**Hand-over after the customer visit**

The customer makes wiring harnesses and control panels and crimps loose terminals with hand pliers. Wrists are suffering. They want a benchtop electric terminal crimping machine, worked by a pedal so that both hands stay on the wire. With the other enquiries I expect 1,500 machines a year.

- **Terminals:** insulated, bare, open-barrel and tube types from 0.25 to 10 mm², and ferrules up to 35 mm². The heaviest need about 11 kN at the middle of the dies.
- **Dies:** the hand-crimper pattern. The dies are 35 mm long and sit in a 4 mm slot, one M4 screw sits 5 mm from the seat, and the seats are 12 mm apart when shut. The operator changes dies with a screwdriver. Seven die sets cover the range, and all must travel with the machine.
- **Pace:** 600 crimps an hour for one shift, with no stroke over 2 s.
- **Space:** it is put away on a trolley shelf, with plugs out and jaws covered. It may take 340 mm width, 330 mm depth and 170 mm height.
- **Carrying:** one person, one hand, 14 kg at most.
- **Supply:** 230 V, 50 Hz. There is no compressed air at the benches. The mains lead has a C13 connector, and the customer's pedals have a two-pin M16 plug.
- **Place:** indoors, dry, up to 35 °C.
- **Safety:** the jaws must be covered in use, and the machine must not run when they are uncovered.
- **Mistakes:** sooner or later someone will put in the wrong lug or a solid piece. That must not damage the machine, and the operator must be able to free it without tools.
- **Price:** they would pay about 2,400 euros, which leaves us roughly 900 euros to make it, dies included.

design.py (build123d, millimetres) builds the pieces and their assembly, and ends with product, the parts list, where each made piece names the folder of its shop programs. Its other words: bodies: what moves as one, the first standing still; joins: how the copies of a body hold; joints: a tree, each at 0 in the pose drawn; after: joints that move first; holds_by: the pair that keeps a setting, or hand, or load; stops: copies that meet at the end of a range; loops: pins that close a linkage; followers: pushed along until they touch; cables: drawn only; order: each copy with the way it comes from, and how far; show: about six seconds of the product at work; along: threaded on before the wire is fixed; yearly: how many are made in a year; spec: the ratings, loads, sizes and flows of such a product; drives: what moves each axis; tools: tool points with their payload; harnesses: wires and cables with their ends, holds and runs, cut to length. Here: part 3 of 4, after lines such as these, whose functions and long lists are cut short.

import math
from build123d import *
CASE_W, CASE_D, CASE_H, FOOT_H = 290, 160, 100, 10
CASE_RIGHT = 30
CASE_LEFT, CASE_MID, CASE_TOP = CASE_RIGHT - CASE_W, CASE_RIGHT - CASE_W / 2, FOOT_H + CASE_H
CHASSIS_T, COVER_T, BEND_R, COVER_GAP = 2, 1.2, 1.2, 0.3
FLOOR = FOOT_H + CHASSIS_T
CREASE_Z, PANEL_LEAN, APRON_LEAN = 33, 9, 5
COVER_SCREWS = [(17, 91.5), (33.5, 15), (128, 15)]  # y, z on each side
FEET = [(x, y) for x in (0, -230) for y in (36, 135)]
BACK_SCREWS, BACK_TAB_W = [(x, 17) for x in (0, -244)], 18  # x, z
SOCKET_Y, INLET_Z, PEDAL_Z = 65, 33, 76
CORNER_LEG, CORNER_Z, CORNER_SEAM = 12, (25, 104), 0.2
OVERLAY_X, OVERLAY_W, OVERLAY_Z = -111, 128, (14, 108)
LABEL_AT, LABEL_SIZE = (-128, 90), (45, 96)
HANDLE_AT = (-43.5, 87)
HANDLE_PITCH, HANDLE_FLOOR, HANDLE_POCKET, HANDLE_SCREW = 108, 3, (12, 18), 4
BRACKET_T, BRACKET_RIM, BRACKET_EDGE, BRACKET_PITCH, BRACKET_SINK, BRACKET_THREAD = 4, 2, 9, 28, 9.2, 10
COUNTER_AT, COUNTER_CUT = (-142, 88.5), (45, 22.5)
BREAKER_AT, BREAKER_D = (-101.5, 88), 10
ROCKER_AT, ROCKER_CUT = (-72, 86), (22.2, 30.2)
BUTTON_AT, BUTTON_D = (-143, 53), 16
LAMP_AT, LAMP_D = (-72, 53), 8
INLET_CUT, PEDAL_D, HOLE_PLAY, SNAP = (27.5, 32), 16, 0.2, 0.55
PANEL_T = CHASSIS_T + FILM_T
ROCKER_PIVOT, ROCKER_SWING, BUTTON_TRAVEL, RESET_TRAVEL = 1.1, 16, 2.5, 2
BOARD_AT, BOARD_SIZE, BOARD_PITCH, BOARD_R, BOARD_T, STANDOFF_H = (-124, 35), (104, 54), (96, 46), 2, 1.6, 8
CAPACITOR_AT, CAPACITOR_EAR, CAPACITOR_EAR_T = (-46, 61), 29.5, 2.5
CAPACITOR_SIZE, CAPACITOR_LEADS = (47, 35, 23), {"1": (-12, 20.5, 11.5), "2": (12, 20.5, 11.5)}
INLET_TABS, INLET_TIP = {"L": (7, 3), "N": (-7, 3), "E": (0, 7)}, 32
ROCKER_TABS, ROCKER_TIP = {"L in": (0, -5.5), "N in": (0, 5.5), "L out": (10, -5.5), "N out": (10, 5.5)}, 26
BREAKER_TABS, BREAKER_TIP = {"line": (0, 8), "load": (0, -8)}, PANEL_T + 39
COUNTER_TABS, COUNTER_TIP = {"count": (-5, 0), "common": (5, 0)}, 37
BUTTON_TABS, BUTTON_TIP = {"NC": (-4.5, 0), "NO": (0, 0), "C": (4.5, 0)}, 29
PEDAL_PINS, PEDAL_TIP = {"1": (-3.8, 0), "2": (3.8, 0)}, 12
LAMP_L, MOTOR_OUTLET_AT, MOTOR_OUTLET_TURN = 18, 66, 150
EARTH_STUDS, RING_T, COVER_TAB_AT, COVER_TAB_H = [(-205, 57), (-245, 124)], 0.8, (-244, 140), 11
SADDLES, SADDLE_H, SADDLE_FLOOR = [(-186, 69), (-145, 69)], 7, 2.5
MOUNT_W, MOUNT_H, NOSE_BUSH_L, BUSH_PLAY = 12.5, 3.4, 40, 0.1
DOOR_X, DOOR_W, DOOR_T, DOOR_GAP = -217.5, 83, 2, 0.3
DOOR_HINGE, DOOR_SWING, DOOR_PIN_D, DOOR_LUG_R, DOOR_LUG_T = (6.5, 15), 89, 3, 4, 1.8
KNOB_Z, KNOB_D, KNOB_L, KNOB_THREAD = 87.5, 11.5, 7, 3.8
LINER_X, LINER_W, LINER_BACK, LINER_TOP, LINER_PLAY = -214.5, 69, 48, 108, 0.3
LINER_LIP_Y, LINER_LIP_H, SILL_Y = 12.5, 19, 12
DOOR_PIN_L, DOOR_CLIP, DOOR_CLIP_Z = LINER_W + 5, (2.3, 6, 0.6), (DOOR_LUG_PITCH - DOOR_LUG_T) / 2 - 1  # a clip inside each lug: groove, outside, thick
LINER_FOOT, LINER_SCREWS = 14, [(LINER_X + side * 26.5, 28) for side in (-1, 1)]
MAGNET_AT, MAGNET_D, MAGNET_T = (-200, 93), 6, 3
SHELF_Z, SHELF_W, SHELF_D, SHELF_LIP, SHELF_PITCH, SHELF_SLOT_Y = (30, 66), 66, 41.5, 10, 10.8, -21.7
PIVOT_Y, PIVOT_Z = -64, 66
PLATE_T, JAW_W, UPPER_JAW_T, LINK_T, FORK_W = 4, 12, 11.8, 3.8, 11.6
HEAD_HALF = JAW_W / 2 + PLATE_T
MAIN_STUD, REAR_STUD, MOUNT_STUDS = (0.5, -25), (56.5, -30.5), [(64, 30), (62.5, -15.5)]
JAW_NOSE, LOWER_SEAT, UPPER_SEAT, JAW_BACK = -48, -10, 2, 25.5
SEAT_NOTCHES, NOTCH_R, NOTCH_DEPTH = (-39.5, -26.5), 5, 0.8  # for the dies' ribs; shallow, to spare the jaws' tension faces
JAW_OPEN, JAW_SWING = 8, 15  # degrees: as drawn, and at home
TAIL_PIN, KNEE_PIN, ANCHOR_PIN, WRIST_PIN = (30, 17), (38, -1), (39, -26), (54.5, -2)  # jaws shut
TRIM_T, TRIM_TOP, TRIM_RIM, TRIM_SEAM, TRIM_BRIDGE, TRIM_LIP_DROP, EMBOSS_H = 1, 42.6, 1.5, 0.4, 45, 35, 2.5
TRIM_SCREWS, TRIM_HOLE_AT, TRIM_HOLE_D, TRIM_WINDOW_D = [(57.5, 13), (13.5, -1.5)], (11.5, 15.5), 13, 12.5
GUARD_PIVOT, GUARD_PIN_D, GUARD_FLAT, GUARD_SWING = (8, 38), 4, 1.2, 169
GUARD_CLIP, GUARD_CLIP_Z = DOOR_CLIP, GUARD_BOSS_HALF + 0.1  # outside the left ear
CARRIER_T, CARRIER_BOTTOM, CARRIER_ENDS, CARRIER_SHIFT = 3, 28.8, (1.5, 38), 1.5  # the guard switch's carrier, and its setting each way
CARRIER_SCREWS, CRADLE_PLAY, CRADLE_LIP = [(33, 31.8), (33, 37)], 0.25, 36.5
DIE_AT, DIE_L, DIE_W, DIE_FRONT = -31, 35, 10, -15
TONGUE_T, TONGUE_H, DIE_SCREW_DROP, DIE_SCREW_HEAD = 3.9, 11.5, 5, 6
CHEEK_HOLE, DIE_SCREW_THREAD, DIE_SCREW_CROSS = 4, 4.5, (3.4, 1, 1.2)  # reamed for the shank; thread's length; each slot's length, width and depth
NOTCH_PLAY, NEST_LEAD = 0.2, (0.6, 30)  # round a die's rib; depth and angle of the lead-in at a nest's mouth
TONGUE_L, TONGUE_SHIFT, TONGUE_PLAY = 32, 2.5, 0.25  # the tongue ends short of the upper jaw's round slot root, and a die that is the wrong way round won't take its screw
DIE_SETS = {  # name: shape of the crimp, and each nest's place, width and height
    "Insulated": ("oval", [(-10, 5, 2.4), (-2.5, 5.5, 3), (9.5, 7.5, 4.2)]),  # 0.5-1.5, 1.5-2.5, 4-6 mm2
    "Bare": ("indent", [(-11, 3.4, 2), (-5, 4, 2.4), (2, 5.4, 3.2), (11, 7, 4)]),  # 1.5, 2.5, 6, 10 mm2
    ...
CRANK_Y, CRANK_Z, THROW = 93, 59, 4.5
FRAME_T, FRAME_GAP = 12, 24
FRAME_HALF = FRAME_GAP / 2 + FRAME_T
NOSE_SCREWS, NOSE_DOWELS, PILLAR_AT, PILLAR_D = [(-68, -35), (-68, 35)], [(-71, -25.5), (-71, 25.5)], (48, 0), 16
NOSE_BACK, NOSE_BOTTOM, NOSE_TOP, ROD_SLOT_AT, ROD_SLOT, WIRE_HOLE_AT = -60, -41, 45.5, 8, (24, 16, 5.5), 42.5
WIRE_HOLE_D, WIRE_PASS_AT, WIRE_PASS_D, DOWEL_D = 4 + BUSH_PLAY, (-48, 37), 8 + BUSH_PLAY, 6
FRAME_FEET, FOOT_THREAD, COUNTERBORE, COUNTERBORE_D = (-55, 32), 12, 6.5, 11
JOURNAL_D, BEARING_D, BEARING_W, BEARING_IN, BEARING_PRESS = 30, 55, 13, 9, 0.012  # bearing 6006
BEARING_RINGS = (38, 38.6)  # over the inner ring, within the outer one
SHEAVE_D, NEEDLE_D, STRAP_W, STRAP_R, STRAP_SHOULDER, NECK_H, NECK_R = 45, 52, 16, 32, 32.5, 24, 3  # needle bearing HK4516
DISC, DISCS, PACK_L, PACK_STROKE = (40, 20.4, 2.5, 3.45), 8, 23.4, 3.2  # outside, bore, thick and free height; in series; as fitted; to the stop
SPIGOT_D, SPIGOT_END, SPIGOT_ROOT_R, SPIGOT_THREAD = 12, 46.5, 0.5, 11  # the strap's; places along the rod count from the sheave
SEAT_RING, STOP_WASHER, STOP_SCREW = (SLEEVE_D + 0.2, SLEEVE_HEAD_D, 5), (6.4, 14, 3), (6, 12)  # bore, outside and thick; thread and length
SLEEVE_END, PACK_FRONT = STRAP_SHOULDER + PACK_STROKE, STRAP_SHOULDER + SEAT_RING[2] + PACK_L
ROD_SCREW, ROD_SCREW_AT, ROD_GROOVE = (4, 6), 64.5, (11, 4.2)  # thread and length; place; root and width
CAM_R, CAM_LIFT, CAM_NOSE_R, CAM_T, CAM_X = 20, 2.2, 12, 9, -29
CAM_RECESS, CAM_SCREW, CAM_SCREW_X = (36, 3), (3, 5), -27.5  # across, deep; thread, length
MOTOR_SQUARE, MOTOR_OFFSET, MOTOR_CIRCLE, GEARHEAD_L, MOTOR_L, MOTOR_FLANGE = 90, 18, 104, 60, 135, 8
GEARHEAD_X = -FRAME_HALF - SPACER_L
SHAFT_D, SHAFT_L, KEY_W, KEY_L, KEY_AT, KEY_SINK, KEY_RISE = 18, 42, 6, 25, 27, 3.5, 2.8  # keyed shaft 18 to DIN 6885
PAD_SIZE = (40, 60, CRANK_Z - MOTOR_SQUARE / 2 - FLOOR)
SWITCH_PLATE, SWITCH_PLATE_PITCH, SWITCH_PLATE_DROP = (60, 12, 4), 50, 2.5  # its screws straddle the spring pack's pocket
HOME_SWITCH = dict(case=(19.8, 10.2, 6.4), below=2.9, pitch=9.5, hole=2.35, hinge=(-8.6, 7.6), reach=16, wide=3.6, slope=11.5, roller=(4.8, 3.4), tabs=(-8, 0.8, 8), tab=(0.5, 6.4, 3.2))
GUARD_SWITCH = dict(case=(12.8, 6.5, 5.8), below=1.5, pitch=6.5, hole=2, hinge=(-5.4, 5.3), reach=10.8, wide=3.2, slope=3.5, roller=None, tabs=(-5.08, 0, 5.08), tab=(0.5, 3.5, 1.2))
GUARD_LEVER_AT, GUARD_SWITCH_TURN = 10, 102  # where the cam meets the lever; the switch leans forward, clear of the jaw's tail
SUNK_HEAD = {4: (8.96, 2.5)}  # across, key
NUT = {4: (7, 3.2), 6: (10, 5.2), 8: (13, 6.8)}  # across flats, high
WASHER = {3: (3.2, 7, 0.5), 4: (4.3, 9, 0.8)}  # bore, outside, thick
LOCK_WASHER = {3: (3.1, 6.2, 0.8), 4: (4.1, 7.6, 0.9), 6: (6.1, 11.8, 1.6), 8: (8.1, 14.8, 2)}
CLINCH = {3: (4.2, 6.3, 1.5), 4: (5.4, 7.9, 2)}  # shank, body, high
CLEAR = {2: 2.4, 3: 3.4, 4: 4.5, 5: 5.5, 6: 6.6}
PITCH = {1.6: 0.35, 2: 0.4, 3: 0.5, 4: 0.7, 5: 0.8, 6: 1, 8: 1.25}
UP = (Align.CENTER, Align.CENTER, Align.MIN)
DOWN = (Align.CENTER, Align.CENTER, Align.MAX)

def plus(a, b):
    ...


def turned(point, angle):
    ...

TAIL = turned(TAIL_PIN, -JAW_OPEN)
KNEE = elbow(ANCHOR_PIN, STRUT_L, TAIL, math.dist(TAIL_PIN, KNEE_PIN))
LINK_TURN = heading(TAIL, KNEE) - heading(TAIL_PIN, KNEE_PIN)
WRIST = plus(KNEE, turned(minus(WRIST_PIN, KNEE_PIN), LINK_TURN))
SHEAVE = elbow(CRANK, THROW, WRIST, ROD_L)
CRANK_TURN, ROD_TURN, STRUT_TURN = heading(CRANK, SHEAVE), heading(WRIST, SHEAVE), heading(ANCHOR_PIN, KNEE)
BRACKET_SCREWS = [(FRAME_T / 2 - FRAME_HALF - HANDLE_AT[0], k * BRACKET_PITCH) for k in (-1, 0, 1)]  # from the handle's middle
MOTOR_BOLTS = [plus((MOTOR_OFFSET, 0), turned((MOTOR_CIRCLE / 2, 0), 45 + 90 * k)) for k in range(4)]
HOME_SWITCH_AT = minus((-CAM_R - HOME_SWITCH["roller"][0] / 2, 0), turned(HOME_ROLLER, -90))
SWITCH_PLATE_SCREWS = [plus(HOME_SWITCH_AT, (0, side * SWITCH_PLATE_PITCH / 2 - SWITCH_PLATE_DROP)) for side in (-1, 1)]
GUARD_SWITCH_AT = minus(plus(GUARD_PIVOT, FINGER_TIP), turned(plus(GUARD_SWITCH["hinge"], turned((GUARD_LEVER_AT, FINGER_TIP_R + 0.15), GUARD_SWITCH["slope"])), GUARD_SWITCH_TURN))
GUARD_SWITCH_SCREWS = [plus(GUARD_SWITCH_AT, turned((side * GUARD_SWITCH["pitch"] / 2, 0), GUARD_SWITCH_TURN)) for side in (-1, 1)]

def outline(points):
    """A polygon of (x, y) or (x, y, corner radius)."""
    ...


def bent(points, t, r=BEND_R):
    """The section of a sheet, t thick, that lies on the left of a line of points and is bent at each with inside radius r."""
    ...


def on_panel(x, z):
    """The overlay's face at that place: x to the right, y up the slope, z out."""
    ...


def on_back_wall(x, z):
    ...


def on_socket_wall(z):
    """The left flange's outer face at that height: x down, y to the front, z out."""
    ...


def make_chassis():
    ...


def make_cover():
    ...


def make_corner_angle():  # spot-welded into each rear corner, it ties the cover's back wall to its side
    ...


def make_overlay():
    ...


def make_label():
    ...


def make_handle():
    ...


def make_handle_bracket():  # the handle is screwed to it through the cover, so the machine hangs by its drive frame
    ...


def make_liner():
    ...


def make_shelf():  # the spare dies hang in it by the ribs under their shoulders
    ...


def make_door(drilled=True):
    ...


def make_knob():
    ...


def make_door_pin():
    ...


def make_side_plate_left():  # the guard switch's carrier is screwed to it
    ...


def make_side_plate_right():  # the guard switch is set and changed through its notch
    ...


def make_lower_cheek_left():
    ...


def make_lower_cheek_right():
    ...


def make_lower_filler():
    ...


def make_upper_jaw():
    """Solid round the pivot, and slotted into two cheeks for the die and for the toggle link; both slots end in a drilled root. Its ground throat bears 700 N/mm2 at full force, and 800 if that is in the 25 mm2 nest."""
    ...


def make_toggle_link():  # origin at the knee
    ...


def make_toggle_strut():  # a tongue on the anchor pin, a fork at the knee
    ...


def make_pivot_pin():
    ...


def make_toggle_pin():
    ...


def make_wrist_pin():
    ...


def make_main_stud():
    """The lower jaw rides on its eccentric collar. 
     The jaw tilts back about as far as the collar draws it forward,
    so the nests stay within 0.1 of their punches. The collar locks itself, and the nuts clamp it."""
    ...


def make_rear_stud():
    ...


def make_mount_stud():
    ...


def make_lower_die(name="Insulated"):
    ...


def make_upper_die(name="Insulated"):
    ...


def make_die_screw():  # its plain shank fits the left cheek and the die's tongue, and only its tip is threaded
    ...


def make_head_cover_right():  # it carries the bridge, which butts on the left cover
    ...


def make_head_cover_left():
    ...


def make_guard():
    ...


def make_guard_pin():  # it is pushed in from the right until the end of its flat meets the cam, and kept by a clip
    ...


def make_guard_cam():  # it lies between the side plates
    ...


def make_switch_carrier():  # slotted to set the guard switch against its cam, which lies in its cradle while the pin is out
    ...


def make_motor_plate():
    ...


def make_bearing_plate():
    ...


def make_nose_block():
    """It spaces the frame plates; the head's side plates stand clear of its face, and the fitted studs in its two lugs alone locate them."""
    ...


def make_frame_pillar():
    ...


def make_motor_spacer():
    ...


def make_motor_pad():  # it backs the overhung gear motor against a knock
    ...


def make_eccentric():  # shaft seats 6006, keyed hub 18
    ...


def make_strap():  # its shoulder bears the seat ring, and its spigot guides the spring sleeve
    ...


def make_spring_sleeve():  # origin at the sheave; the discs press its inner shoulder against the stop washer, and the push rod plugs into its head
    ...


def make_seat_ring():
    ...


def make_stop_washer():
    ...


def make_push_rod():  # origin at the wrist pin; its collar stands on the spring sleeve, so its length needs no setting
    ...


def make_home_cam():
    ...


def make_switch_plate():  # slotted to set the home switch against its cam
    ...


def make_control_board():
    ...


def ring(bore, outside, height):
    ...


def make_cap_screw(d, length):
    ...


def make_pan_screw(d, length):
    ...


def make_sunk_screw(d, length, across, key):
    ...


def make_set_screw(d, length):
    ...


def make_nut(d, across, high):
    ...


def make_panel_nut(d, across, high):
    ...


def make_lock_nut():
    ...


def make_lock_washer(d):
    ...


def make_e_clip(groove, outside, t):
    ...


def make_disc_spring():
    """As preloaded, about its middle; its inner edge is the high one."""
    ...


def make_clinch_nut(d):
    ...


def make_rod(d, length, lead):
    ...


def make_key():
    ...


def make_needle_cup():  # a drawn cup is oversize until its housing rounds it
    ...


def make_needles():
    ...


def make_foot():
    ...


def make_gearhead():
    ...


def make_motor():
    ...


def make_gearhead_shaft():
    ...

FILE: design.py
# ---------------------------------------------------------------- bought: electric parts, panel face on z = 0
def push_on_tabs(places, tip, width, length, turn=0):
    with BuildPart() as tabs:
        with Locations(*[(*p, -tip) for p in places.values()]):
            Box(0.8, width, length, rotation=(0, 0, turn), align=UP)
    return tabs.part


def snap_wedges(half, behind, width):
    """Two wedges on the x sides of a body, which spring out behind the panel."""
    with BuildPart() as wedges:
        extrude(Plane.XZ * outline([(half - 0.5, -behind), (half + SNAP, -behind), (half - 0.5, -behind - 7)]), width / 2, both=True)
        mirror(about=Plane.YZ)
    return wedges.part


def make_counter():
    with BuildPart() as counter:
        Box(48, 24, 4, align=UP)
        fillet(counter.edges().filter_by(Axis.Z), 1.2)
        fillet(counter.faces().sort_by(Axis.Z)[-1].edges(), 0.8)
        Box(COUNTER_CUT[0] - 0.3, COUNTER_CUT[1] - 0.3, 30, align=DOWN)
        add(snap_wedges(COUNTER_CUT[0] / 2, PANEL_T + 0.05, 10))
        add(push_on_tabs(COUNTER_TABS, COUNTER_TIP, 2.8, 7))
        with Locations((2.5, 0, 2.5)):
            Box(25, 9, 2, align=UP, mode=Mode.SUBTRACT)
        chamfer(counter.faces().sort_by(Axis.Z)[-1].inner_wires().edges(), 0.6)
        with Locations((6, -8.5, 4)):  # pin hole of the reset lock
            Hole(0.7, 1.5)
        with BuildSketch(Plane.XY.offset(4)):  # reset key
            with Locations((-17.5, 0)):
                RectangleRounded(3.5, 7.5, 1.2)
        extrude(amount=0.8)
    return counter.part


def make_counter_display():
    with BuildPart() as display:
        with Locations((2.5, 0, 2.5)):
            Box(24.9, 8.9, 0.7, align=UP)
    return display.part


def make_breaker():
    with BuildPart() as breaker:
        with Locations((0, 0, -PANEL_T)):
            Cylinder(BREAKER_D / 2, PANEL_T + 4, align=UP)
            chamfer(breaker.edges().sort_by(Axis.Z)[-1], 0.8)
            Box(14, 28, 30, align=DOWN)
        add(push_on_tabs(BREAKER_TABS, BREAKER_TIP, 6.3, 9, turn=90))
        with Locations((0, 0, -6)):
            Cylinder(2.15, 12, align=UP, mode=Mode.SUBTRACT)
    return breaker.part


def make_rocker_housing():
    width, length = ROCKER_CUT
    with BuildPart() as housing:
        Box(32, 25, 2.2, align=UP)
        fillet(housing.edges().filter_by(Axis.Z), 1)
        chamfer(housing.faces().sort_by(Axis.Z)[-1].edges(), 0.5)
        Box(length - 0.3, width - 0.3, 17, align=DOWN)
        add(snap_wedges(length / 2, PANEL_T + 0.05, 10))
        add(push_on_tabs(ROCKER_TABS, ROCKER_TIP, 6.3, 9))
        with Locations((0, 0, -5.7)):
            Box(25.3, 18.8, 10, align=UP, mode=Mode.SUBTRACT)
        with Locations(Location((0, 0, ROCKER_PIVOT), (90, 0, 0))):
            Cylinder(0.65, width - 1.8, mode=Mode.SUBTRACT)
    return housing.part


def make_rocker():  # about its pivot
    with BuildPart() as rocker:
        with BuildSketch(Plane.XZ):
            Circle(12.5)
            add(outline([(0, 3.2, 25), (10.5, 5.5), (12.5, 2), (12.5, -2), (-12.5, -2), (-12.5, 2), (-10.5, 5.5)]), mode=Mode.INTERSECT)
        extrude(amount=9.25, both=True)
        Cylinder(0.6, ROCKER_CUT[0] - 1.9, rotation=(90, 0, 0))
    return rocker.part


def make_button_body():
    with BuildPart() as body:
        Cylinder(8.75, 6, align=UP)
        fillet(body.edges().sort_by(Axis.Z)[-1], 1)
        Cylinder(BUTTON_D / 2, 22, align=DOWN)
        add(push_on_tabs(BUTTON_TABS, BUTTON_TIP, 2.8, 7))
        with Locations((0, 0, -3)):
            Cylinder(7.05, 10, align=UP, mode=Mode.SUBTRACT)
    return body.part


def make_lamp():
    with BuildPart() as lamp:
        Cylinder(5, 1.5, align=UP)
        chamfer(lamp.edges().sort_by(Axis.Z)[-1], 0.5)
        Cylinder(LAMP_D / 2, LAMP_L, align=DOWN)
        Cylinder(2.5, 4, mode=Mode.SUBTRACT)
    return lamp.part


def make_inlet():
    with BuildPart() as inlet:
        with BuildSketch():
            RectangleRounded(31, 36, 2)
        extrude(amount=3)
        with BuildSketch():
            RectangleRounded(INLET_CUT[0] - 0.4, INLET_CUT[1] - 0.4, 2.3)
        extrude(amount=-24)
        extrude(Plane.XY.offset(3) * outline([(-12.3, -3.3), (12.3, -3.3), (12.3, 8.3), (7.3, 13.3), (-7.3, 13.3), (-12.3, 8.3)]), -16.5, mode=Mode.SUBTRACT)
        with Locations(*[(*p, -14) for p in INLET_TABS.values()]):
            Box(2, 4, 15.5, align=UP)
        add(push_on_tabs(INLET_TABS, INLET_TIP, 6.3, 8))
        add(snap_wedges(INLET_CUT[0] / 2, CHASSIS_T + 0.05, 8))
        with BuildSketch(Plane.XY.offset(3)):  # fuse drawer
            with Locations((0, -10.2)):
                Rectangle(24, 8)
                Rectangle(23, 7, mode=Mode.SUBTRACT)
        extrude(amount=-1.5, mode=Mode.SUBTRACT)
    return inlet.part

def make_pedal_socket():  # the panel's back lies on z = 0
    with BuildPart() as socket:
        with Locations((0, 0, -7.5)):
            add(make_rod(PEDAL_D, 19, 0.4))
        Cylinder(19 / 2, 2.5, align=DOWN)
        with Locations((0, 0, 1)):
            Cylinder(13.2 / 2, 12, align=UP, mode=Mode.SUBTRACT)
        with Locations(*[(*p, -PEDAL_TIP) for p in PEDAL_PINS.values()]):
            Cylinder(1, 21.5, align=UP)
    return socket.part


def make_capacitor():
    with BuildPart() as capacitor:
        Box(*CAPACITOR_SIZE, align=UP)
        fillet(capacitor.edges().filter_by(Axis.Y), 1)
        with BuildSketch():
            with Locations((CAPACITOR_EAR - 2.5, 0)):
                RectangleRounded(15, 12, 4)
            with Locations((CAPACITOR_EAR, 0)):
                Circle(4.3 / 2, mode=Mode.SUBTRACT)
        extrude(amount=CAPACITOR_EAR_T)
        with Locations(*[Location(p, (-90, 0, 0)) for p in CAPACITOR_LEADS.values()]):  # its leads begin here
            Cylinder(0.9, 3, align=DOWN)
    return capacitor.part


def make_switch_case(switch):
    length, high, t = switch["case"]
    with BuildPart() as case:
        with Locations((0, high / 2 - switch["below"])):
            Box(length, high, t, align=UP)
        chamfer(case.edges().filter_by(Axis.Z), 0.4)
        with GridLocations(switch["pitch"], 0, 2, 1):
            Hole(switch["hole"] / 2)
        with Locations((*switch["hinge"], t / 2)):
            Cylinder(0.65, switch["wide"] + 0.2, mode=Mode.SUBTRACT)
        with Locations(*[(x, -switch["below"] - switch["tab"][1] / 2, t / 2) for x in switch["tabs"]]):
            Box(*switch["tab"])
    return case.part


def make_switch_lever(switch):
    with BuildPart() as lever:
        with Locations(Location((*switch["hinge"], switch["case"][2] / 2), (0, 0, switch["slope"]))):
            Cylinder(0.6, switch["wide"])
            Box(switch["reach"], 0.3, switch["wide"], align=(Align.MIN, Align.CENTER, Align.CENTER))
            if switch["roller"]:
                d, rise = switch["roller"]
                with Locations((switch["reach"], 0)):
                    Box(2, rise, switch["wide"], align=(Align.CENTER, Align.MIN, Align.CENTER))
                with Locations((switch["reach"], rise)):
                    Cylinder(d / 2, switch["wide"] - 0.6)
    return lever.part


# ---------------------------------------------------------------- bought: wiring fittings, the wires along x
def make_plate_bush():
    r = (WIRE_PASS_D - BUSH_PLAY) / 2
    with BuildPart() as bush:
        Cylinder(r, FRAME_T + 1, align=UP)
        Cylinder(r + 1.5, 1.5, align=DOWN)
        Hole(r - 1)
        fillet(bush.edges().filter_by(GeomType.CIRCLE).sort_by(SortBy.RADIUS)[:2], 0.6)
    return bush.part


def make_tie_mount():
    with BuildPart() as mount:
        with BuildSketch():
            RectangleRounded(MOUNT_W, MOUNT_W, 1)
        extrude(amount=1.3)
        Box(7, 7, MOUNT_H, align=UP)
        with Locations((0, 0, 1.3)), PolarLocations(0, 2, angular_range=180):
            Box(3, MOUNT_W, 1.3, align=UP, mode=Mode.SUBTRACT)
    return mount.part


def make_tie_saddle():
    with BuildPart() as saddle:
        with BuildSketch():
            RectangleRounded(15, 9.5, 1.5)
        extrude(amount=SADDLE_H)
        with Locations((0, 0, SADDLE_H)):
            CounterBoreHole(CLEAR[3] / 2, 6.2 / 2, SADDLE_H - SADDLE_FLOOR)
        with Locations((0, 0, SADDLE_H - 0.9)):
            Box(3.8, 9.5, 1.2, align=DOWN, mode=Mode.SUBTRACT)
    return saddle.part


def make_earth_tab():
    with BuildPart() as tab:
        extrude(Plane.XZ * bent([(-9, 0), (0.4, 0), (0.4, COVER_TAB_H)], 0.8, 0.8), 6.3 / 2, both=True)
    return tab.part


# ---------------------------------------------------------------- places
def side_frame(y, z):
    """A frame whose x points back, y up and z to the right."""
    return Location(Plane((0, y, z), x_dir=(0, 1, 0), z_dir=(1, 0, 0)))


def both_sides(place, z, turn=0):
    """A place on the right face and its twin on the left, each with its z pointing outward."""
    return [place * Pos(0, 0, z) * Rot(0, 0, turn), place * FLIP * Pos(0, 0, z) * Rot(0, 0, turn)]


def spare(shelf, slot):
    """Where a spare die hangs."""
    return Pos(LINER_X + (slot - (len(DIE_SETS) - 2) / 2) * SHELF_PITCH, 0, 0) * side_frame(LINER_BACK - COVER_T + SHELF_SLOT_Y + TONGUE_SHIFT, SHELF_Z[shelf] + NOTCH_DEPTH - NOTCH_PLAY)


def on_rod(reach):
    """A place on the rod's axis, that far from the sheave, with its z toward the head."""
    return STRAP * Location((-reach, 0, 0), (0, -90, 0))


def stuck_on(point, along, out):
    return Location(Plane(point, x_dir=along, z_dir=out))


def behind_panel(x, z, turn=0):
    return on_panel(x, z) * Pos(0, 0, -PANEL_T) * Rot(0, 0, turn) * FLIP


FLIP = Rot(180, 0, 0)
RIGHT, LEFT, BACK, FRONT, ABOVE, BELOW = Vector(1, 0, 0), Vector(-1, 0, 0), Vector(0, 1, 0), Vector(0, -1, 0), Vector(0, 0, 1), Vector(0, 0, -1)
HEAD, DRIVE = side_frame(PIVOT_Y, PIVOT_Z), side_frame(CRANK_Y, CRANK_Z)
JAW, SHAFT = HEAD * Rot(0, 0, -JAW_OPEN), DRIVE * Rot(0, 0, CRANK_TURN)
ROD, STRAP = HEAD * Location(WRIST, ROD_TURN), HEAD * Location(SHEAVE, ROD_TURN)
HOME = DRIVE * Location((*HOME_SWITCH_AT, -FRAME_HALF - SWITCH_PLATE[2] - HOME_SWITCH["case"][2]), (0, 0, -90))
INTERLOCK = HEAD * Location((*GUARD_SWITCH_AT, CARRIER_T - JAW_W / 2), (0, 0, GUARD_SWITCH_TURN))
HINGE = Pos(LINER_X, 0, 0) * side_frame(*DOOR_HINGE)
KNOB = Location((DOOR_X, -DOOR_GAP, KNOB_Z), (90, 0, 0))
ROCKER = on_panel(*ROCKER_AT) * Rot(0, 0, 90)
COVER_SEATS = [p for y, z in COVER_SCREWS for p in both_sides(Pos(CASE_MID, 0, 0) * side_frame(y, z), CASE_W / 2, 20)] + [on_back_wall(*p) for p in BACK_SCREWS]
TRIM_SEATS = [p for screw in TRIM_SCREWS for p in both_sides(HEAD * Pos(*screw), HEAD_HALF + TRIM_T, 30)]
BOARD_HOLES = [plus(BOARD_AT, (i * BOARD_PITCH[0] / 2, j * BOARD_PITCH[1] / 2)) for i in (-1, 1) for j in (-1, 1)]
MOTOR = DRIVE * Pos(0, 0, GEARHEAD_X - GEARHEAD_L)
CAPACITOR = Pos(*CAPACITOR_AT, FLOOR) * Rot(0, 0, 90) * Pos(-CAPACITOR_EAR, 0)
INLET, PEDAL = on_socket_wall(INLET_Z), on_socket_wall(PEDAL_Z) * Pos(0, 0, -CHASSIS_T)
BRACKET = Pos(*HANDLE_AT, CASE_TOP - COVER_T)
HANDLE_SEATS = [Pos(*HANDLE_AT, CASE_TOP + HANDLE_FLOOR) * Pos(0, side * HANDLE_PITCH / 2) for side in (-1, 1)]
EARTH_SEATS = [*[Pos(*p, FLOOR) for p in EARTH_STUDS], Pos(*EARTH_STUDS[0], FLOOR + RING_T + LOCK_WASHER[4][2] + NUT[4][1])]  # under the rings of inlet, cover and motor
COVER_TAB = Pos(*COVER_TAB_AT, CASE_TOP - COVER_T) * FLIP
TIE_MOUNTS = {  # name: what it sticks on, and where
    "gearhead": ("Gearhead-1", stuck_on((-88, CRANK_Y + MOTOR_OFFSET - MOTOR_SQUARE / 2, 56), RIGHT, FRONT)),
    "liner back": ("Liner-1", stuck_on((-200, LINER_BACK, 94), RIGHT, BACK)),
    "liner side": ("Liner-1", stuck_on((LINER_X + LINER_W / 2, 25, 62), BELOW, RIGHT)),
    "panel": ("Chassis-1", behind_panel(-120, 52, 90)),
    "panel high": ("Chassis-1", behind_panel(-58, 63.5, 180)),
    "panel low": ("Chassis-1", behind_panel(-58, 42, 180)),
    "motor plate": ("Motor plate-1", stuck_on((-FRAME_HALF, 29, 66), FRONT, LEFT)),
    "head": ("Side plate left-1", stuck_on((-JAW_W / 2, -17.5, 99.5), BACK, RIGHT)),
}


# ---------------------------------------------------------------- words for the parts list and the order of assembly
PANEL_OUT = FRONT.rotate(Axis.X, -PANEL_LEAN)
SPARE_DIES = [[f"{name} {half} die" for name in list(DIE_SETS)[1:]] for half in ("lower", "upper")]
GEAR_MOTOR = "reversible induction gear motor 230 V 90 W, 90 frame, self-ventilated, 40:1 helical gearbox for 40 N m with 18 mm shaft, 33 rpm, friction brake, thermal protector"
NEEDLE_BEARING = "needle roller bearing HK4516, drawn cup, 45 x 52 x 16"
RUBBER_FOOT = "screw-on rubber foot 20 x 10 with moulded-in M4 washer"
POWER_SWITCH = "2-pole lit rocker switch 32 x 25, snap-in, 16 A 230 V"
PEDAL_SOCKET = "GX16 panel socket with nut, 2 pins, 125 V 7 A"
COUNTER = "LCD totalising counter 48 x 24, snap-in, self-powered, contact input"
BREAKER = "thermal circuit breaker 1 A 250 V, push to reset, M10 bush"
DIRECTION_SWITCH = "latching push-button switch 16 mm, changeover, 3 A 250 V, green"
LAMP = "red LED pilot lamp 8 mm with nut and leads, 12 V DC 15 mA"
ROLLER_SWITCH = "roller-lever microswitch 20 x 10 x 6.4, 5 A 250 V, solder tags"
LEVER_SWITCH = "lever microswitch 12.8 x 6.5 x 5.8, light action 0.25 N, 1 A 125 V, solder pins"


def at(place, x=0, y=0, z=0):
    return list((place * Pos(x, y, z)).position)


def way(place, x=0, y=0, z=0):
    return (place * Pos(x, y, z)).position - place.position


def made(material, finish, *names, **more):
    return {name: {"folder": name.lower().replace(" ", "_"), "material": material, "finish": finish, **more} for name in names}


def standard(bought, finish, *names):
    return {name: {"bought": bought, "finish": finish} for name in names}


def unit(bought, material, finish, grams, **more):
    return {"bought": bought, "material": material, "finish": finish, "grams": grams, **more}


def thread(male, d, pitch, start, end):
    return {"male": male, "d": d, "pitch": pitch, "from": list(start), "to": list(end)}


def copies(name, last, first=1, step=1):
    return [f"{name}-{k}" for k in range(first, last + 1, step)]


def hinge(name, on, where, axis=RIGHT, **more):
    return {"name": name, "type": "hinge", "on": on, "moves": name, "at": where, "axis": list(axis), **more}


def put(names, *moves):
    """A step of the order; the moves lead from the place outward."""
    step = {"put": [names] if isinstance(names, str) else names}
    if len(moves) == 1:
        return {**step, "from": list(moves[0].normalized()), "travel": moves[0].length}
    return {**step, "path": [list(move) for move in moves]} if moves else step


def put_both_sides(name, count, out, *onward):
    """The odd copies come from the right, the even ones from the left."""
    return [put(copies(name, count, first, 2), side * out, *onward) for first, side in ((1, RIGHT), (2, LEFT))]


def mount(name):
    return f"Tie mount-{list(TIE_MOUNTS).index(name) + 1}"


def tied(name, bundle):
    """A cable tie that holds a bundle of that diameter on a tie mount."""
    place = TIE_MOUNTS[name][1]
    return {"tie": mount(name), "at": at(place, z=MOUNT_H + bundle / 2), "along": list(way(place, 1))}


def on_board(ref, **more):
    return {"board": "Control board-1", "ref": ref, **more}


def terminals(copy, by, place, pins, out=(0, 0, -1)):
    """A harness end on a bought part; its pins and the way that the wires leave are in that part's frame."""
    middle = sum((Vector(p) for p in pins.values()), Vector()) / len(pins)
    return {"on": copy, "by": by, "at": at(place, *middle), "out": list(way(place, *out)), "pins": {name: at(place, *p) for name, p in pins.items()}}


def tips(tabs, behind, *names):
    return {name: (*tabs[name], -behind) for name in names or tabs}


def flags(copy, place, tabs, tip, out, *names):
    """Flag receptacles, whose wires leave across the edges of their 6.3 tabs."""
    return terminals(copy, "flag 6.3", place, {name: Vector(p) + Vector(out) * 6.3 / 2 for name, p in tips(tabs, tip - 1, *names).items()}, out)


def switch_tags(copy, place, switch, *names, turn=0):
    tags = dict(zip(("C", "NO", "NC"), switch["tabs"]))
    return terminals(copy, "solder", place, {name: (tags[name], -switch["below"] - switch["tab"][1], switch["case"][2] / 2) for name in names}, turned((0, -1), turn))


def earth_ring(stud, seat, out):
    return {"on": f"Earth stud-{stud}", "by": "ring M4", "at": at(EARTH_SEATS[seat - 1]), "out": list(out), "row": list(ABOVE)}


def harness(name, ends, runs, wires, holds=None, after="Pedal socket nut-1"):
    return {"name": name, "after": after, "ends": ends, "holds": holds or {}, "runs": runs, "wires": wires}


if __name__ == "__main__":
    toggle_pin, shelf, motor_spacer, mount_stud = make_toggle_pin(), make_shelf(), make_motor_spacer(), make_mount_stud()
    m3x5, m3x6, m3x10, m4x8 = make_pan_screw(3, 5), make_pan_screw(3, 6), make_pan_screw(3, 10), make_pan_screw(4, 8)
    foot, die_screw, lock_nut, disc_spring = make_foot(), make_die_screw(), make_lock_nut(), make_disc_spring()
    assembly = Compound(children=[
        Location() * make_chassis(),  # Chassis-1
        Pos(CASE_MID, 0, 0) * make_cover(),  # Cover-1
        *[p * m3x5 for p in COVER_SEATS],  # Cover screw
        *[Location((x, CASE_D - COVER_T, CORNER_Z[0]), (0, 0, turn)) * make_corner_angle() for x, turn in ((CASE_RIGHT - COVER_T, 180), (CASE_LEFT + COVER_T, -90))],  # Corner angle
        COVER_TAB * make_earth_tab(),  # Earth tab-1
        Pos(OVERLAY_X, 0, 0) * make_overlay(),  # Overlay-1
        Pos(*LABEL_AT, CASE_TOP) * make_label(),  # Label-1
        Pos(*HANDLE_AT, CASE_TOP) * make_handle(),  # Handle-1
        BRACKET * make_handle_bracket(),  # Handle bracket-1
        *[BRACKET * Pos(*p, (SUNK_HEAD[4][0] - BRACKET_SINK) / 2) * make_sunk_screw(4, 12, *SUNK_HEAD[4]) for p in BRACKET_SCREWS],  # Bracket screw
        *[p * ring(*WASHER[HANDLE_SCREW]) for p in HANDLE_SEATS],  # Handle washer
        *[p * Pos(0, 0, WASHER[HANDLE_SCREW][2]) * make_lock_washer(HANDLE_SCREW) for p in HANDLE_SEATS],  # Handle lock washer
        *[p * Pos(0, 0, WASHER[HANDLE_SCREW][2] + LOCK_WASHER[HANDLE_SCREW][2]) * make_cap_screw(HANDLE_SCREW, 10) for p in HANDLE_SEATS],  # Handle screw
        *[Pos(*p, FOOT_H) * foot for p in FEET],  # Foot
        *[Pos(*p, FOOT_H - 2.8) * ring(4.3, 10.6, 1) for p in FEET],  # Foot washer
        *[Pos(*p, FOOT_H - 2.8) * FLIP * m4x8 for p in FEET],  # Foot screw
        *[Pos(*p, FLOOR) * make_clinch_nut(4) for p in FEET],  # Floor nut

        Pos(LINER_X, 0, 0) * make_liner(),  # Liner-1
        *[Pos(LINER_X, LINER_BACK - COVER_T, z) * shelf for z in SHELF_Z],  # Shelf
        *[Pos(*p, FLOOR + COVER_T) * make_clinch_nut(3) for p in LINER_SCREWS],  # Liner nut
        *[Pos(*p, FOOT_H) * FLIP * m3x6 for p in LINER_SCREWS],  # Liner screw
        Pos(DOOR_X, 0, 0) * make_door(),  # Door-1
        KNOB * Pos(0, 0, DOOR_T) * make_knob(),  # Knob-1
        KNOB * FLIP * m3x5,  # Knob screw-1
        Location((MAGNET_AT[0], LINER_LIP_Y, MAGNET_AT[1]), (90, 0, 0)) * make_rod(MAGNET_D, MAGNET_T, 0.1),  # Door magnet-1
        HINGE * make_door_pin(),  # Door pin-1
        *[HINGE * Location((0, 0, z), (0, 0, 90)) * make_e_clip(*DOOR_CLIP) for z in (DOOR_CLIP_Z, -DOOR_CLIP_Z - DOOR_CLIP[2])],  # Door clip
        spare(0, 0) * make_lower_die("Bare"),  # Bare lower die-1
        spare(1, 0) * make_upper_die("Bare"),  # Bare upper die-1
        spare(0, 1) * make_lower_die("Open barrel"),  # Open barrel lower die-1
        spare(1, 1) * make_upper_die("Open barrel"),  # Open barrel upper die-1
        spare(0, 2) * make_lower_die("Tube lug"),  # Tube lug lower die-1
        spare(1, 2) * make_upper_die("Tube lug"),  # Tube lug upper die-1
        spare(0, 3) * make_lower_die("Small ferrule"),  # Small ferrule lower die-1
        spare(1, 3) * make_upper_die("Small ferrule"),  # Small ferrule upper die-1
        spare(0, 4) * make_lower_die("Medium ferrule"),  # Medium ferrule lower die-1
        spare(1, 4) * make_upper_die("Medium ferrule"),  # Medium ferrule upper die-1
        spare(0, 5) * make_lower_die("Large ferrule"),  # Large ferrule lower die-1
        spare(1, 5) * make_upper_die("Large ferrule"),  # Large ferrule upper die-1

        HEAD * Pos(0, 0, -(JAW_W + PLATE_T) / 2) * make_side_plate_left(),  # Side plate left-1
        HEAD * Pos(0, 0, (JAW_W + PLATE_T) / 2) * make_side_plate_right(),  # Side plate right-1
        HEAD * Pos(0, 0, -PLATE_T) * make_lower_cheek_left(),  # Lower cheek left-1
        HEAD * Pos(0, 0, PLATE_T) * make_lower_cheek_right(),  # Lower cheek right-1
        HEAD * make_lower_filler(),  # Lower filler-1
        JAW * make_upper_jaw(),  # Upper jaw-1
        HEAD * Pos(DIE_AT, LOWER_SEAT) * make_lower_die(),  # Lower die-1
        JAW * Pos(DIE_AT, UPPER_SEAT) * FLIP * make_upper_die(),  # Upper die-1
        HEAD * Pos(DIE_AT, LOWER_SEAT - DIE_SCREW_DROP, -JAW_W / 2) * die_screw,  # Die screw-1
        JAW * Pos(DIE_AT, UPPER_SEAT + DIE_SCREW_DROP, -UPPER_JAW_T / 2) * die_screw,  # Die screw-2
        HEAD * make_pivot_pin(),  # Pivot pin-1
        *[HEAD * Pos(*p) * toggle_pin for p in (ANCHOR_PIN, KNEE, TAIL)],  # Toggle pin
        HEAD * Location(KNEE, LINK_TURN) * make_toggle_link(),  # Toggle link-1
        HEAD * Location(ANCHOR_PIN, STRUT_TURN) * make_toggle_strut(),  # Toggle strut-1
        HEAD * Pos(*MAIN_STUD) * make_main_stud(),  # Main stud-1
        *[p * make_lock_washer(8) for p in both_sides(HEAD * Pos(*MAIN_STUD), HEAD_HALF, 160)],  # Main washer
        *[p * make_nut(8, *NUT[8]) for p in both_sides(HEAD * Pos(*MAIN_STUD), HEAD_HALF + LOCK_WASHER[8][2])],  # Main nut
        HEAD * Pos(*REAR_STUD) * make_rear_stud(),  # Rear stud-1
        *[p * make_lock_washer(6) for p in both_sides(HEAD * Pos(*REAR_STUD), HEAD_HALF)],  # Rear washer
        *[p * make_nut(6, *NUT[6]) for p in both_sides(HEAD * Pos(*REAR_STUD), HEAD_HALF + LOCK_WASHER[6][2], 30)],  # Rear nut
        *[HEAD * Pos(*p) * mount_stud for p in MOUNT_STUDS],  # Mount stud
        *[p * lock_nut for stud in MOUNT_STUDS for p in both_sides(HEAD * Pos(*stud), HEAD_HALF, 30)],  # Mount nut
        HEAD * Pos(0, 0, HEAD_HALF) * make_head_cover_right(),  # Head cover right-1
        HEAD * Pos(0, 0, -HEAD_HALF) * make_head_cover_left(),  # Head cover left-1
        *[p * ring(*WASHER[3]) for p in TRIM_SEATS],  # Head cover washer
        *[p * Pos(0, 0, WASHER[3][2]) * make_lock_washer(3) for p in TRIM_SEATS],  # Head cover lock washer
        *[p * Pos(0, 0, WASHER[3][2] + LOCK_WASHER[3][2]) * m3x6 for p in TRIM_SEATS],  # Head cover screw
        HEAD * make_guard(),  # Guard-1
        HEAD * Pos(*GUARD_PIVOT) * make_guard_pin(),  # Guard pin-1
        HEAD * Pos(*GUARD_PIVOT, -GUARD_CLIP_Z - GUARD_CLIP[2]) * make_e_clip(*GUARD_CLIP),  # Guard clip-1
        HEAD * Pos(*GUARD_PIVOT) * make_guard_cam(),  # Guard cam-1
        HEAD * Pos(0, 0, (CARRIER_T - JAW_W) / 2) * make_switch_carrier(),  # Switch carrier-1
        *[HEAD * Pos(*p, CARRIER_T - JAW_W / 2) * make_pan_screw(2, 6) for p in CARRIER_SCREWS],  # Carrier screw
        INTERLOCK * make_switch_case(GUARD_SWITCH),  # Guard switch-1
        INTERLOCK * make_switch_lever(GUARD_SWITCH),  # Guard switch lever-1
        *[HEAD * Pos(*p, GUARD_SWITCH["case"][2] + CARRIER_T - JAW_W / 2) * make_pan_screw(1.6, 8) for p in GUARD_SWITCH_SCREWS],  # Guard switch screw

        DRIVE * Pos(0, 0, -(FRAME_GAP + FRAME_T) / 2) * make_motor_plate(),  # Motor plate-1
        DRIVE * Pos(0, 0, (FRAME_GAP + FRAME_T) / 2) * make_bearing_plate(),  # Bearing plate-1
        DRIVE * make_nose_block(),  # Nose block-1
        DRIVE * Location((NOSE_BACK + 0.5, WIRE_HOLE_AT, 0), (0, -90, 0)) * ring(3, WIRE_HOLE_D - BUSH_PLAY, NOSE_BUSH_L),  # Nose bush-1
        DRIVE * Pos(*WIRE_PASS_AT, -FRAME_HALF) * make_plate_bush(),  # Plate bush-1
        DRIVE * Pos(*PILLAR_AT, -FRAME_GAP / 2) * make_frame_pillar(),  # Frame pillar-1
        *[DRIVE * Pos(*p, -20) * make_rod(6, 40, 0.6) for p in NOSE_DOWELS],  # Frame dowel
        *[DRIVE * Pos(*p, FRAME_HALF - COUNTERBORE) * make_cap_screw(6, 40) for p in (*NOSE_SCREWS, PILLAR_AT)],  # Frame screw
        *[Pos(side * (FRAME_GAP + FRAME_T) / 2, CRANK_Y + y, FOOT_H) * FLIP * make_cap_screw(5, 12) for side in (-1, 1) for y in FRAME_FEET],  # Floor screw
        *[p * ring(BEARING_RINGS[1], BEARING_D, BEARING_W) for p in both_sides(DRIVE, BEARING_IN)],  # Bearing outer ring
        *[p * ring(JOURNAL_D, BEARING_RINGS[0], BEARING_W) for p in both_sides(DRIVE, BEARING_IN)],  # Bearing inner ring
        SHAFT * make_eccentric(),  # Eccentric-1
        STRAP * make_strap(),  # Strap-1
        STRAP * Pos(0, 0, -STRAP_W / 2) * make_needle_cup(),  # Needle cup-1
        STRAP * Pos(0, 0, -STRAP_W / 2) * make_needles(),  # Needles-1
        on_rod(STRAP_SHOULDER) * make_seat_ring(),  # Seat ring-1
        *[on_rod(PACK_FRONT - (k + 0.5) * PACK_L / DISCS) * Rot(180 * k, 0, 0) * disc_spring for k in range(DISCS)],  # Disc spring
        on_rod(0) * make_spring_sleeve(),  # Spring sleeve-1
        on_rod(SPIGOT_END) * make_stop_washer(),  # Stop washer-1
        on_rod(SPIGOT_END + STOP_WASHER[2]) * make_cap_screw(*STOP_SCREW),  # Stop screw-1
        STRAP * Pos(-ROD_SCREW_AT, 0, ROD_GROOVE[0] / 2 + ROD_SCREW[1]) * make_set_screw(*ROD_SCREW),  # Rod screw-1
        ROD * make_push_rod(),  # Push rod-1
        ROD * make_wrist_pin(),  # Wrist pin-1
        SHAFT * Pos(0, 0, CAM_X) * make_home_cam(),  # Home cam-1
        SHAFT * Pos(JOURNAL_D / 2 + CAM_SCREW[1], 0, CAM_SCREW_X) * Rot(0, 90, 0) * make_set_screw(*CAM_SCREW),  # Cam screw-1
        HOME * Pos(0, 0, HOME_SWITCH["case"][2] + SWITCH_PLATE[2] / 2) * make_switch_plate(),  # Switch plate-1
        *[DRIVE * Pos(*p, -FRAME_HALF - SWITCH_PLATE[2]) * FLIP * m3x10 for p in SWITCH_PLATE_SCREWS],  # Switch plate screw
        HOME * make_switch_case(HOME_SWITCH),  # Home switch-1
        HOME * make_switch_lever(HOME_SWITCH),  # Home switch lever-1
        *[HOME * Pos(side * HOME_SWITCH["pitch"] / 2, 0) * FLIP * make_pan_screw(2, 10) for side in (-1, 1)],  # Home switch screw
        *[DRIVE * Pos(*p, GEARHEAD_X) * motor_spacer for p in MOTOR_BOLTS],  # Motor spacer
        DRIVE * Pos(0, 0, GEARHEAD_X) * make_gearhead(),  # Gearhead-1
        MOTOR * make_motor(),  # Motor-1
        SHAFT * Pos(0, 0, GEARHEAD_X) * make_gearhead_shaft(),  # Gearhead shaft-1
        SHAFT * Pos(SHAFT_D / 2 - KEY_SINK, 0, GEARHEAD_X + KEY_AT) * Rot(0, 90, 0) * make_key(),  # Key-1
        *[DRIVE * Pos(*p, GEARHEAD_X - GEARHEAD_L - MOTOR_FLANGE) * FLIP * make_cap_screw(6, 90) for p in MOTOR_BOLTS],  # Motor screw

        Pos(GEARHEAD_X - GEARHEAD_L + PAD_SIZE[0] / 2, CRANK_Y + MOTOR_OFFSET, FLOOR) * make_motor_pad(),  # Motor pad-1

        Pos(*BOARD_AT, FOOT_H + STANDOFF_H) * make_control_board(),  # Control board-1
        *[Pos(*p, FOOT_H) * ring(3, CLINCH[3][0], STANDOFF_H) for p in BOARD_HOLES],  # Standoff
        *[Pos(*p, FOOT_H + STANDOFF_H + BOARD_T) * make_cap_screw(3, 6) for p in BOARD_HOLES],  # Board screw
        CAPACITOR * make_capacitor(),  # Capacitor-1
        Pos(*CAPACITOR_AT, FOOT_H) * make_rod(4, 12, 0.1),  # Capacitor stud-1
        Pos(*CAPACITOR_AT, FLOOR + CAPACITOR_EAR_T) * lock_nut,  # Capacitor nut-1
        *[Pos(*p, FOOT_H) * make_rod(4, 15, 0.1) for p in EARTH_STUDS],  # Earth stud
        *[p * Pos(0, 0, RING_T) * make_lock_washer(4) for p in EARTH_SEATS],  # Earth washer
        *[p * Pos(0, 0, RING_T + LOCK_WASHER[4][2]) * make_nut(4, *NUT[4]) for p in EARTH_SEATS],  # Earth nut
        *[Pos(*p, FLOOR) * make_tie_saddle() for p in SADDLES],  # Tie saddle
        *[Pos(*p, FLOOR + SADDLE_FLOOR) * m3x5 for p in SADDLES],  # Saddle screw
        *[place * make_tie_mount() for _, place in TIE_MOUNTS.values()],  # Tie mount
        INLET * make_inlet(),  # Mains inlet-1
        PEDAL * make_pedal_socket(),  # Pedal socket-1
        on_socket_wall(PEDAL_Z) * make_panel_nut(PEDAL_D, 18, 2),  # Pedal socket nut-1
        on_panel(*COUNTER_AT) * make_counter(),  # Counter-1
        on_panel(*COUNTER_AT) * make_counter_display(),  # Counter display-1
        on_panel(*BREAKER_AT) * make_breaker(),  # Breaker-1
        on_panel(*BREAKER_AT) * Pos(0, 0, -4) * make_rod(4.2, 12.5, 0.5),  # Breaker pin-1
        on_panel(*BREAKER_AT) * Rot(0, 0, 15) * make_nut(BREAKER_D, 12, 2.2),  # Breaker nut-1
        ROCKER * make_rocker_housing(),  # Power switch-1
        ROCKER * Location((0, 0, ROCKER_PIVOT), (0, -ROCKER_SWING / 2, 0)) * make_rocker(),  # Power rocker-1
        on_panel(*BUTTON_AT) * make_button_body(),  # Direction switch-1
        on_panel(*BUTTON_AT) * Pos(0, 0, -0.5) * make_rod(14, 8, 0.6),  # Direction button-1
        on_panel(*BUTTON_AT) * Pos(0, 0, -PANEL_T) * FLIP * make_panel_nut(BUTTON_D, 19, 3),  # Direction switch nut-1
        on_panel(*LAMP_AT) * make_lamp(),  # Lamp-1
        on_panel(*LAMP_AT) * Pos(0, 0, -2) * make_rod(5, 4.5, 0.8),  # Lamp lens-1
        on_panel(*LAMP_AT) * Pos(0, 0, -PANEL_T) * FLIP * make_panel_nut(LAMP_D, 10, 2),  # Lamp nut-1
    ])

product = {
    "name": "Benchtop electric terminal crimper",
    "yearly": 1500,
    "pieces": {
        **made("steel DC01", "black paint", "Chassis", "Cover", "Corner angle", "Liner", "Shelf"),
        **made("PET", "#d9d8e6 plastic", "Overlay"),
        **made("PET", "black plastic", "Label"),
        **made("PA6-GF30", "black plastic", "Handle"),
        **made("ABS", "black plastic", "Door"),
        **made("PC", "clear", "Guard"),
        **made("acetal (POM)", "black plastic", "Guard cam"),
        **made("rubber", "black rubber", "Motor pad"),
        **made("brass C360", "nickel", "Knob"),
        **made("steel DC01", "chrome", "Head cover right", "Head cover left"),
        **made("mild steel S235", "zinc steel", "Handle bracket", "Switch plate", "Switch carrier", "Home cam"),
        **made("mild steel S235", "blackened steel", "Motor plate", "Bearing plate", "Nose block"),
        **made("free-cutting steel 11SMnPb30", "zinc steel", "Door pin", "Frame pillar", "Motor spacer"),
        **made("free-cutting steel 11SMnPb30", "blackened steel", "Guard pin"),
        **made("alloy steel 42CrMo4", "blackened steel", "Side plate left", "Side plate right", "Lower cheek left", "Lower cheek right", "Lower filler",
               "Upper jaw", "Toggle link", "Toggle strut", "Main stud", "Rear stud", "Mount stud", "Spring sleeve", "Seat ring", "Stop washer"),
        **made("alloy steel 42CrMo4", "blackened steel", "Die screw", threads=[thread(True, 4, PITCH[4], (0, 0, JAW_W - DIE_SCREW_THREAD), (0, 0, JAW_W))]),
        **made("case-hardening steel 16MnCr5", "steel", "Pivot pin", "Toggle pin", "Wrist pin", "Eccentric"),
        **made("alloy steel 42CrMo4", "blackened steel", "Lower die", "Upper die", *SPARE_DIES[0], *SPARE_DIES[1]),
        **made("steel C45", "blackened steel", "Strap", "Push rod"),
        **made("FR4", "green plastic", "Control board"),

        **standard("ISO7045 M3x5", "blackened steel", "Cover screw", "Knob screw", "Saddle screw"),
        **standard("ISO7045 M3x6", "nickel", "Head cover screw", "Liner screw"),
        **standard("ISO7045 M4x8", "zinc steel", "Foot screw"),
        # The switches' screws are sealed with lacquer once the switches are set.
        **standard("ISO7045 M3x10", "zinc steel", "Switch plate screw"),
        **standard("ISO7045 M2x10", "zinc steel", "Home switch screw"),
        **standard("ISO7045 M2x6", "zinc steel", "Carrier screw"),
        **standard("ISO7045 M1.6x8", "zinc steel", "Guard switch screw"),
        **standard("ISO4762 M3x6", "zinc steel", "Board screw"),  # a ball-ended key reaches the front ones past the panel's parts
        **standard("ISO4762 M4x10", "blackened steel", "Handle screw"),
        # Floor, frame, motor, bracket, stop, rod and cam screws go in with medium thread locker.
        **standard("ISO4762 M6x12", "blackened steel", "Stop screw"),  # class 12.9 at 15 N m: it clamps with twice the pack's preload, so it feels little of each stroke
        **standard("ISO4762 M5x12", "blackened steel", "Floor screw"),
        **standard("ISO4762 M6x40", "blackened steel", "Frame screw"),
        **standard("ISO4762 M6x90", "blackened steel", "Motor screw"),
        **standard("ISO10642 M4x12", "blackened steel", "Bracket screw"),
        **standard("ISO4026 M3x5", "blackened steel", "Cam screw"),
        **standard("ISO4026 M4x6", "blackened steel", "Rod screw"),
        **standard("ISO7089 M3", "nickel", "Head cover washer"),
        **standard("ISO7089 M4", "blackened steel", "Handle washer"),
        **standard("ISO4032 M8", "blackened steel", "Main nut"),
        **standard("ISO4032 M6", "blackened steel", "Rear nut"),
        **standard("ISO4032 M4", "zinc steel", "Earth nut"),
        **standard("ISO10511 M4", "zinc steel", "Mount nut", "Capacitor nut"),
        **standard("ISO2338 6x40", "steel", "Frame dowel"),
        **standard("DIN6799 2.3", "blackened steel", "Door clip", "Guard clip"),
        **standard("CLINCH M4", "zinc steel", "Floor nut"),
        **standard("CLINCH M3", "zinc steel", "Liner nut"),
        **standard("STANDOFF M3x8", "zinc steel", "Standoff"),
        **standard("STUD M4x12", "zinc steel", "Capacitor stud"),
        **standard("STUD M4x15", "zinc steel", "Earth stud"),
        **standard("MAGNET 6x3", "nickel", "Door magnet"),
        **standard("BEARING 6006", "steel", "Bearing outer ring", "Bearing inner ring"),
        "Disc spring": unit("disc spring DIN 2093, {} x {} x {}, free height {}, 9400 N".format(*DISC), "spring steel", "blackened steel", 18.2),
        "Main washer": unit("spring lock washer M8, DIN 127 B, 8.1 x 14.8 x 2", "spring steel", "blackened steel", 1.6),
        "Rear washer": unit("spring lock washer M6, DIN 127 B, 6.1 x 11.8 x 1.6", "spring steel", "blackened steel", 0.8),
        "Earth washer": unit("spring lock washer M4, DIN 127 B, 4.1 x 7.6 x 0.9", "spring steel", "zinc steel", 0.2),
        "Handle lock washer": unit("spring lock washer M4, DIN 127 B, 4.1 x 7.6 x 0.9", "spring steel", "blackened steel", 0.2),
        "Head cover lock washer": unit("spring lock washer M3, DIN 127 B, 3.1 x 6.2 x 0.8", "spring steel", "nickel", 0.1),
        "Key": unit("parallel key DIN6885 A 6 x 6 x 25, steel C45", "steel C45", "steel", 6.7),
        "Needle cup": unit(NEEDLE_BEARING, "steel", "steel", 26),
        "Needles": unit(NEEDLE_BEARING, "steel", "steel", 20),
        "Foot": unit(RUBBER_FOOT, "rubber", "black rubber", 2.8),
        "Foot washer": unit(RUBBER_FOOT, "steel", "zinc steel", 0.6),
        "Motor": unit(GEAR_MOTOR, "aluminium", "light grey paint", 3200),
        "Gearhead": unit(GEAR_MOTOR, "aluminium", "light grey paint", 1400),
        "Gearhead shaft": unit(GEAR_MOTOR, "steel", "steel", 150),
        "Capacitor": unit("motor run capacitor 5 uF 450 V, 47 x 35 x 23, with ear and leads", "PBT-GF30", "black plastic", 49),
        "Earth tab": unit("weld-on earth tab 6.3 x 0.8, angled, DIN 46244", "steel DC01", "nickel", 0.7),
        "Tie mount": unit("self-adhesive cable tie mount 12.5 x 12.5, four-way", "PA6", "white plastic", 0.3),
        "Nose bush": unit("nylon insulating bush 4 x 3 x 40", "PA6", "black plastic", 0.3),
        "Plate bush": unit("flanged nylon cable bush 8 x 6 x 13", "PA6", "black plastic", 0.5),
        "Tie saddle": unit("screw-down cable tie saddle 15 x 9.5 x 7, M3", "PA6", "white plastic", 0.8),
        "Mains inlet": unit("IEC appliance inlet C14, 10 A, with fuse, snap-in, 2 mm panel", "PA6", "black plastic", 17),
        "Pedal socket": unit(PEDAL_SOCKET, "zinc", "nickel", 11.7, threads=[thread(True, PEDAL_D, 1, (0, 0, 0), (0, 0, 11.5))]),
        "Pedal socket nut": unit(PEDAL_SOCKET, "zinc", "nickel", 1.4, threads=[thread(False, PEDAL_D, 1, (0, 0, 0), (0, 0, 2))]),
        "Counter": unit(COUNTER, "ABS", "#d8d2c0 plastic", 35),
        "Counter display": unit(COUNTER, "glass", "#4a504c plastic", 1),
        "Breaker": unit(BREAKER, "PA6", "nickel", 18, threads=[thread(True, BREAKER_D, 1, (0, 0, -PANEL_T), (0, 0, 4))]),
        "Breaker pin": unit(BREAKER, "PA6", "red plastic", 0.2),
        "Breaker nut": unit(BREAKER, "brass", "nickel", 1, threads=[thread(False, BREAKER_D, 1, (0, 0, 0), (0, 0, 2.2))]),
        "Power switch": unit(POWER_SWITCH, "PA6", "black plastic", 12),
        "Power rocker": unit(POWER_SWITCH, "PC", "red plastic", 4),
        "Direction switch": unit(DIRECTION_SWITCH, "PA6", "black plastic", 7, threads=[thread(True, BUTTON_D, 1, (0, 0, 0), (0, 0, -22))]),
        "Direction button": unit(DIRECTION_SWITCH, "PC", "#10a060 plastic", 1),
        "Direction switch nut": unit(DIRECTION_SWITCH, "PA6", "black plastic", 0.5, threads=[thread(False, BUTTON_D, 1, (0, 0, 0), (0, 0, 3))]),
        "Lamp": unit(LAMP, "brass", "nickel", 5, threads=[thread(True, LAMP_D, 0.75, (0, 0, 0), (0, 0, -LAMP_L))]),
        "Lamp lens": unit(LAMP, "PC", "red plastic", 0.1),
        "Lamp nut": unit(LAMP, "brass", "nickel", 0.6, threads=[thread(False, LAMP_D, 0.75, (0, 0, 0), (0, 0, 2))]),
        "Home switch": unit(ROLLER_SWITCH, "PBT-GF30", "black plastic", 1.8),
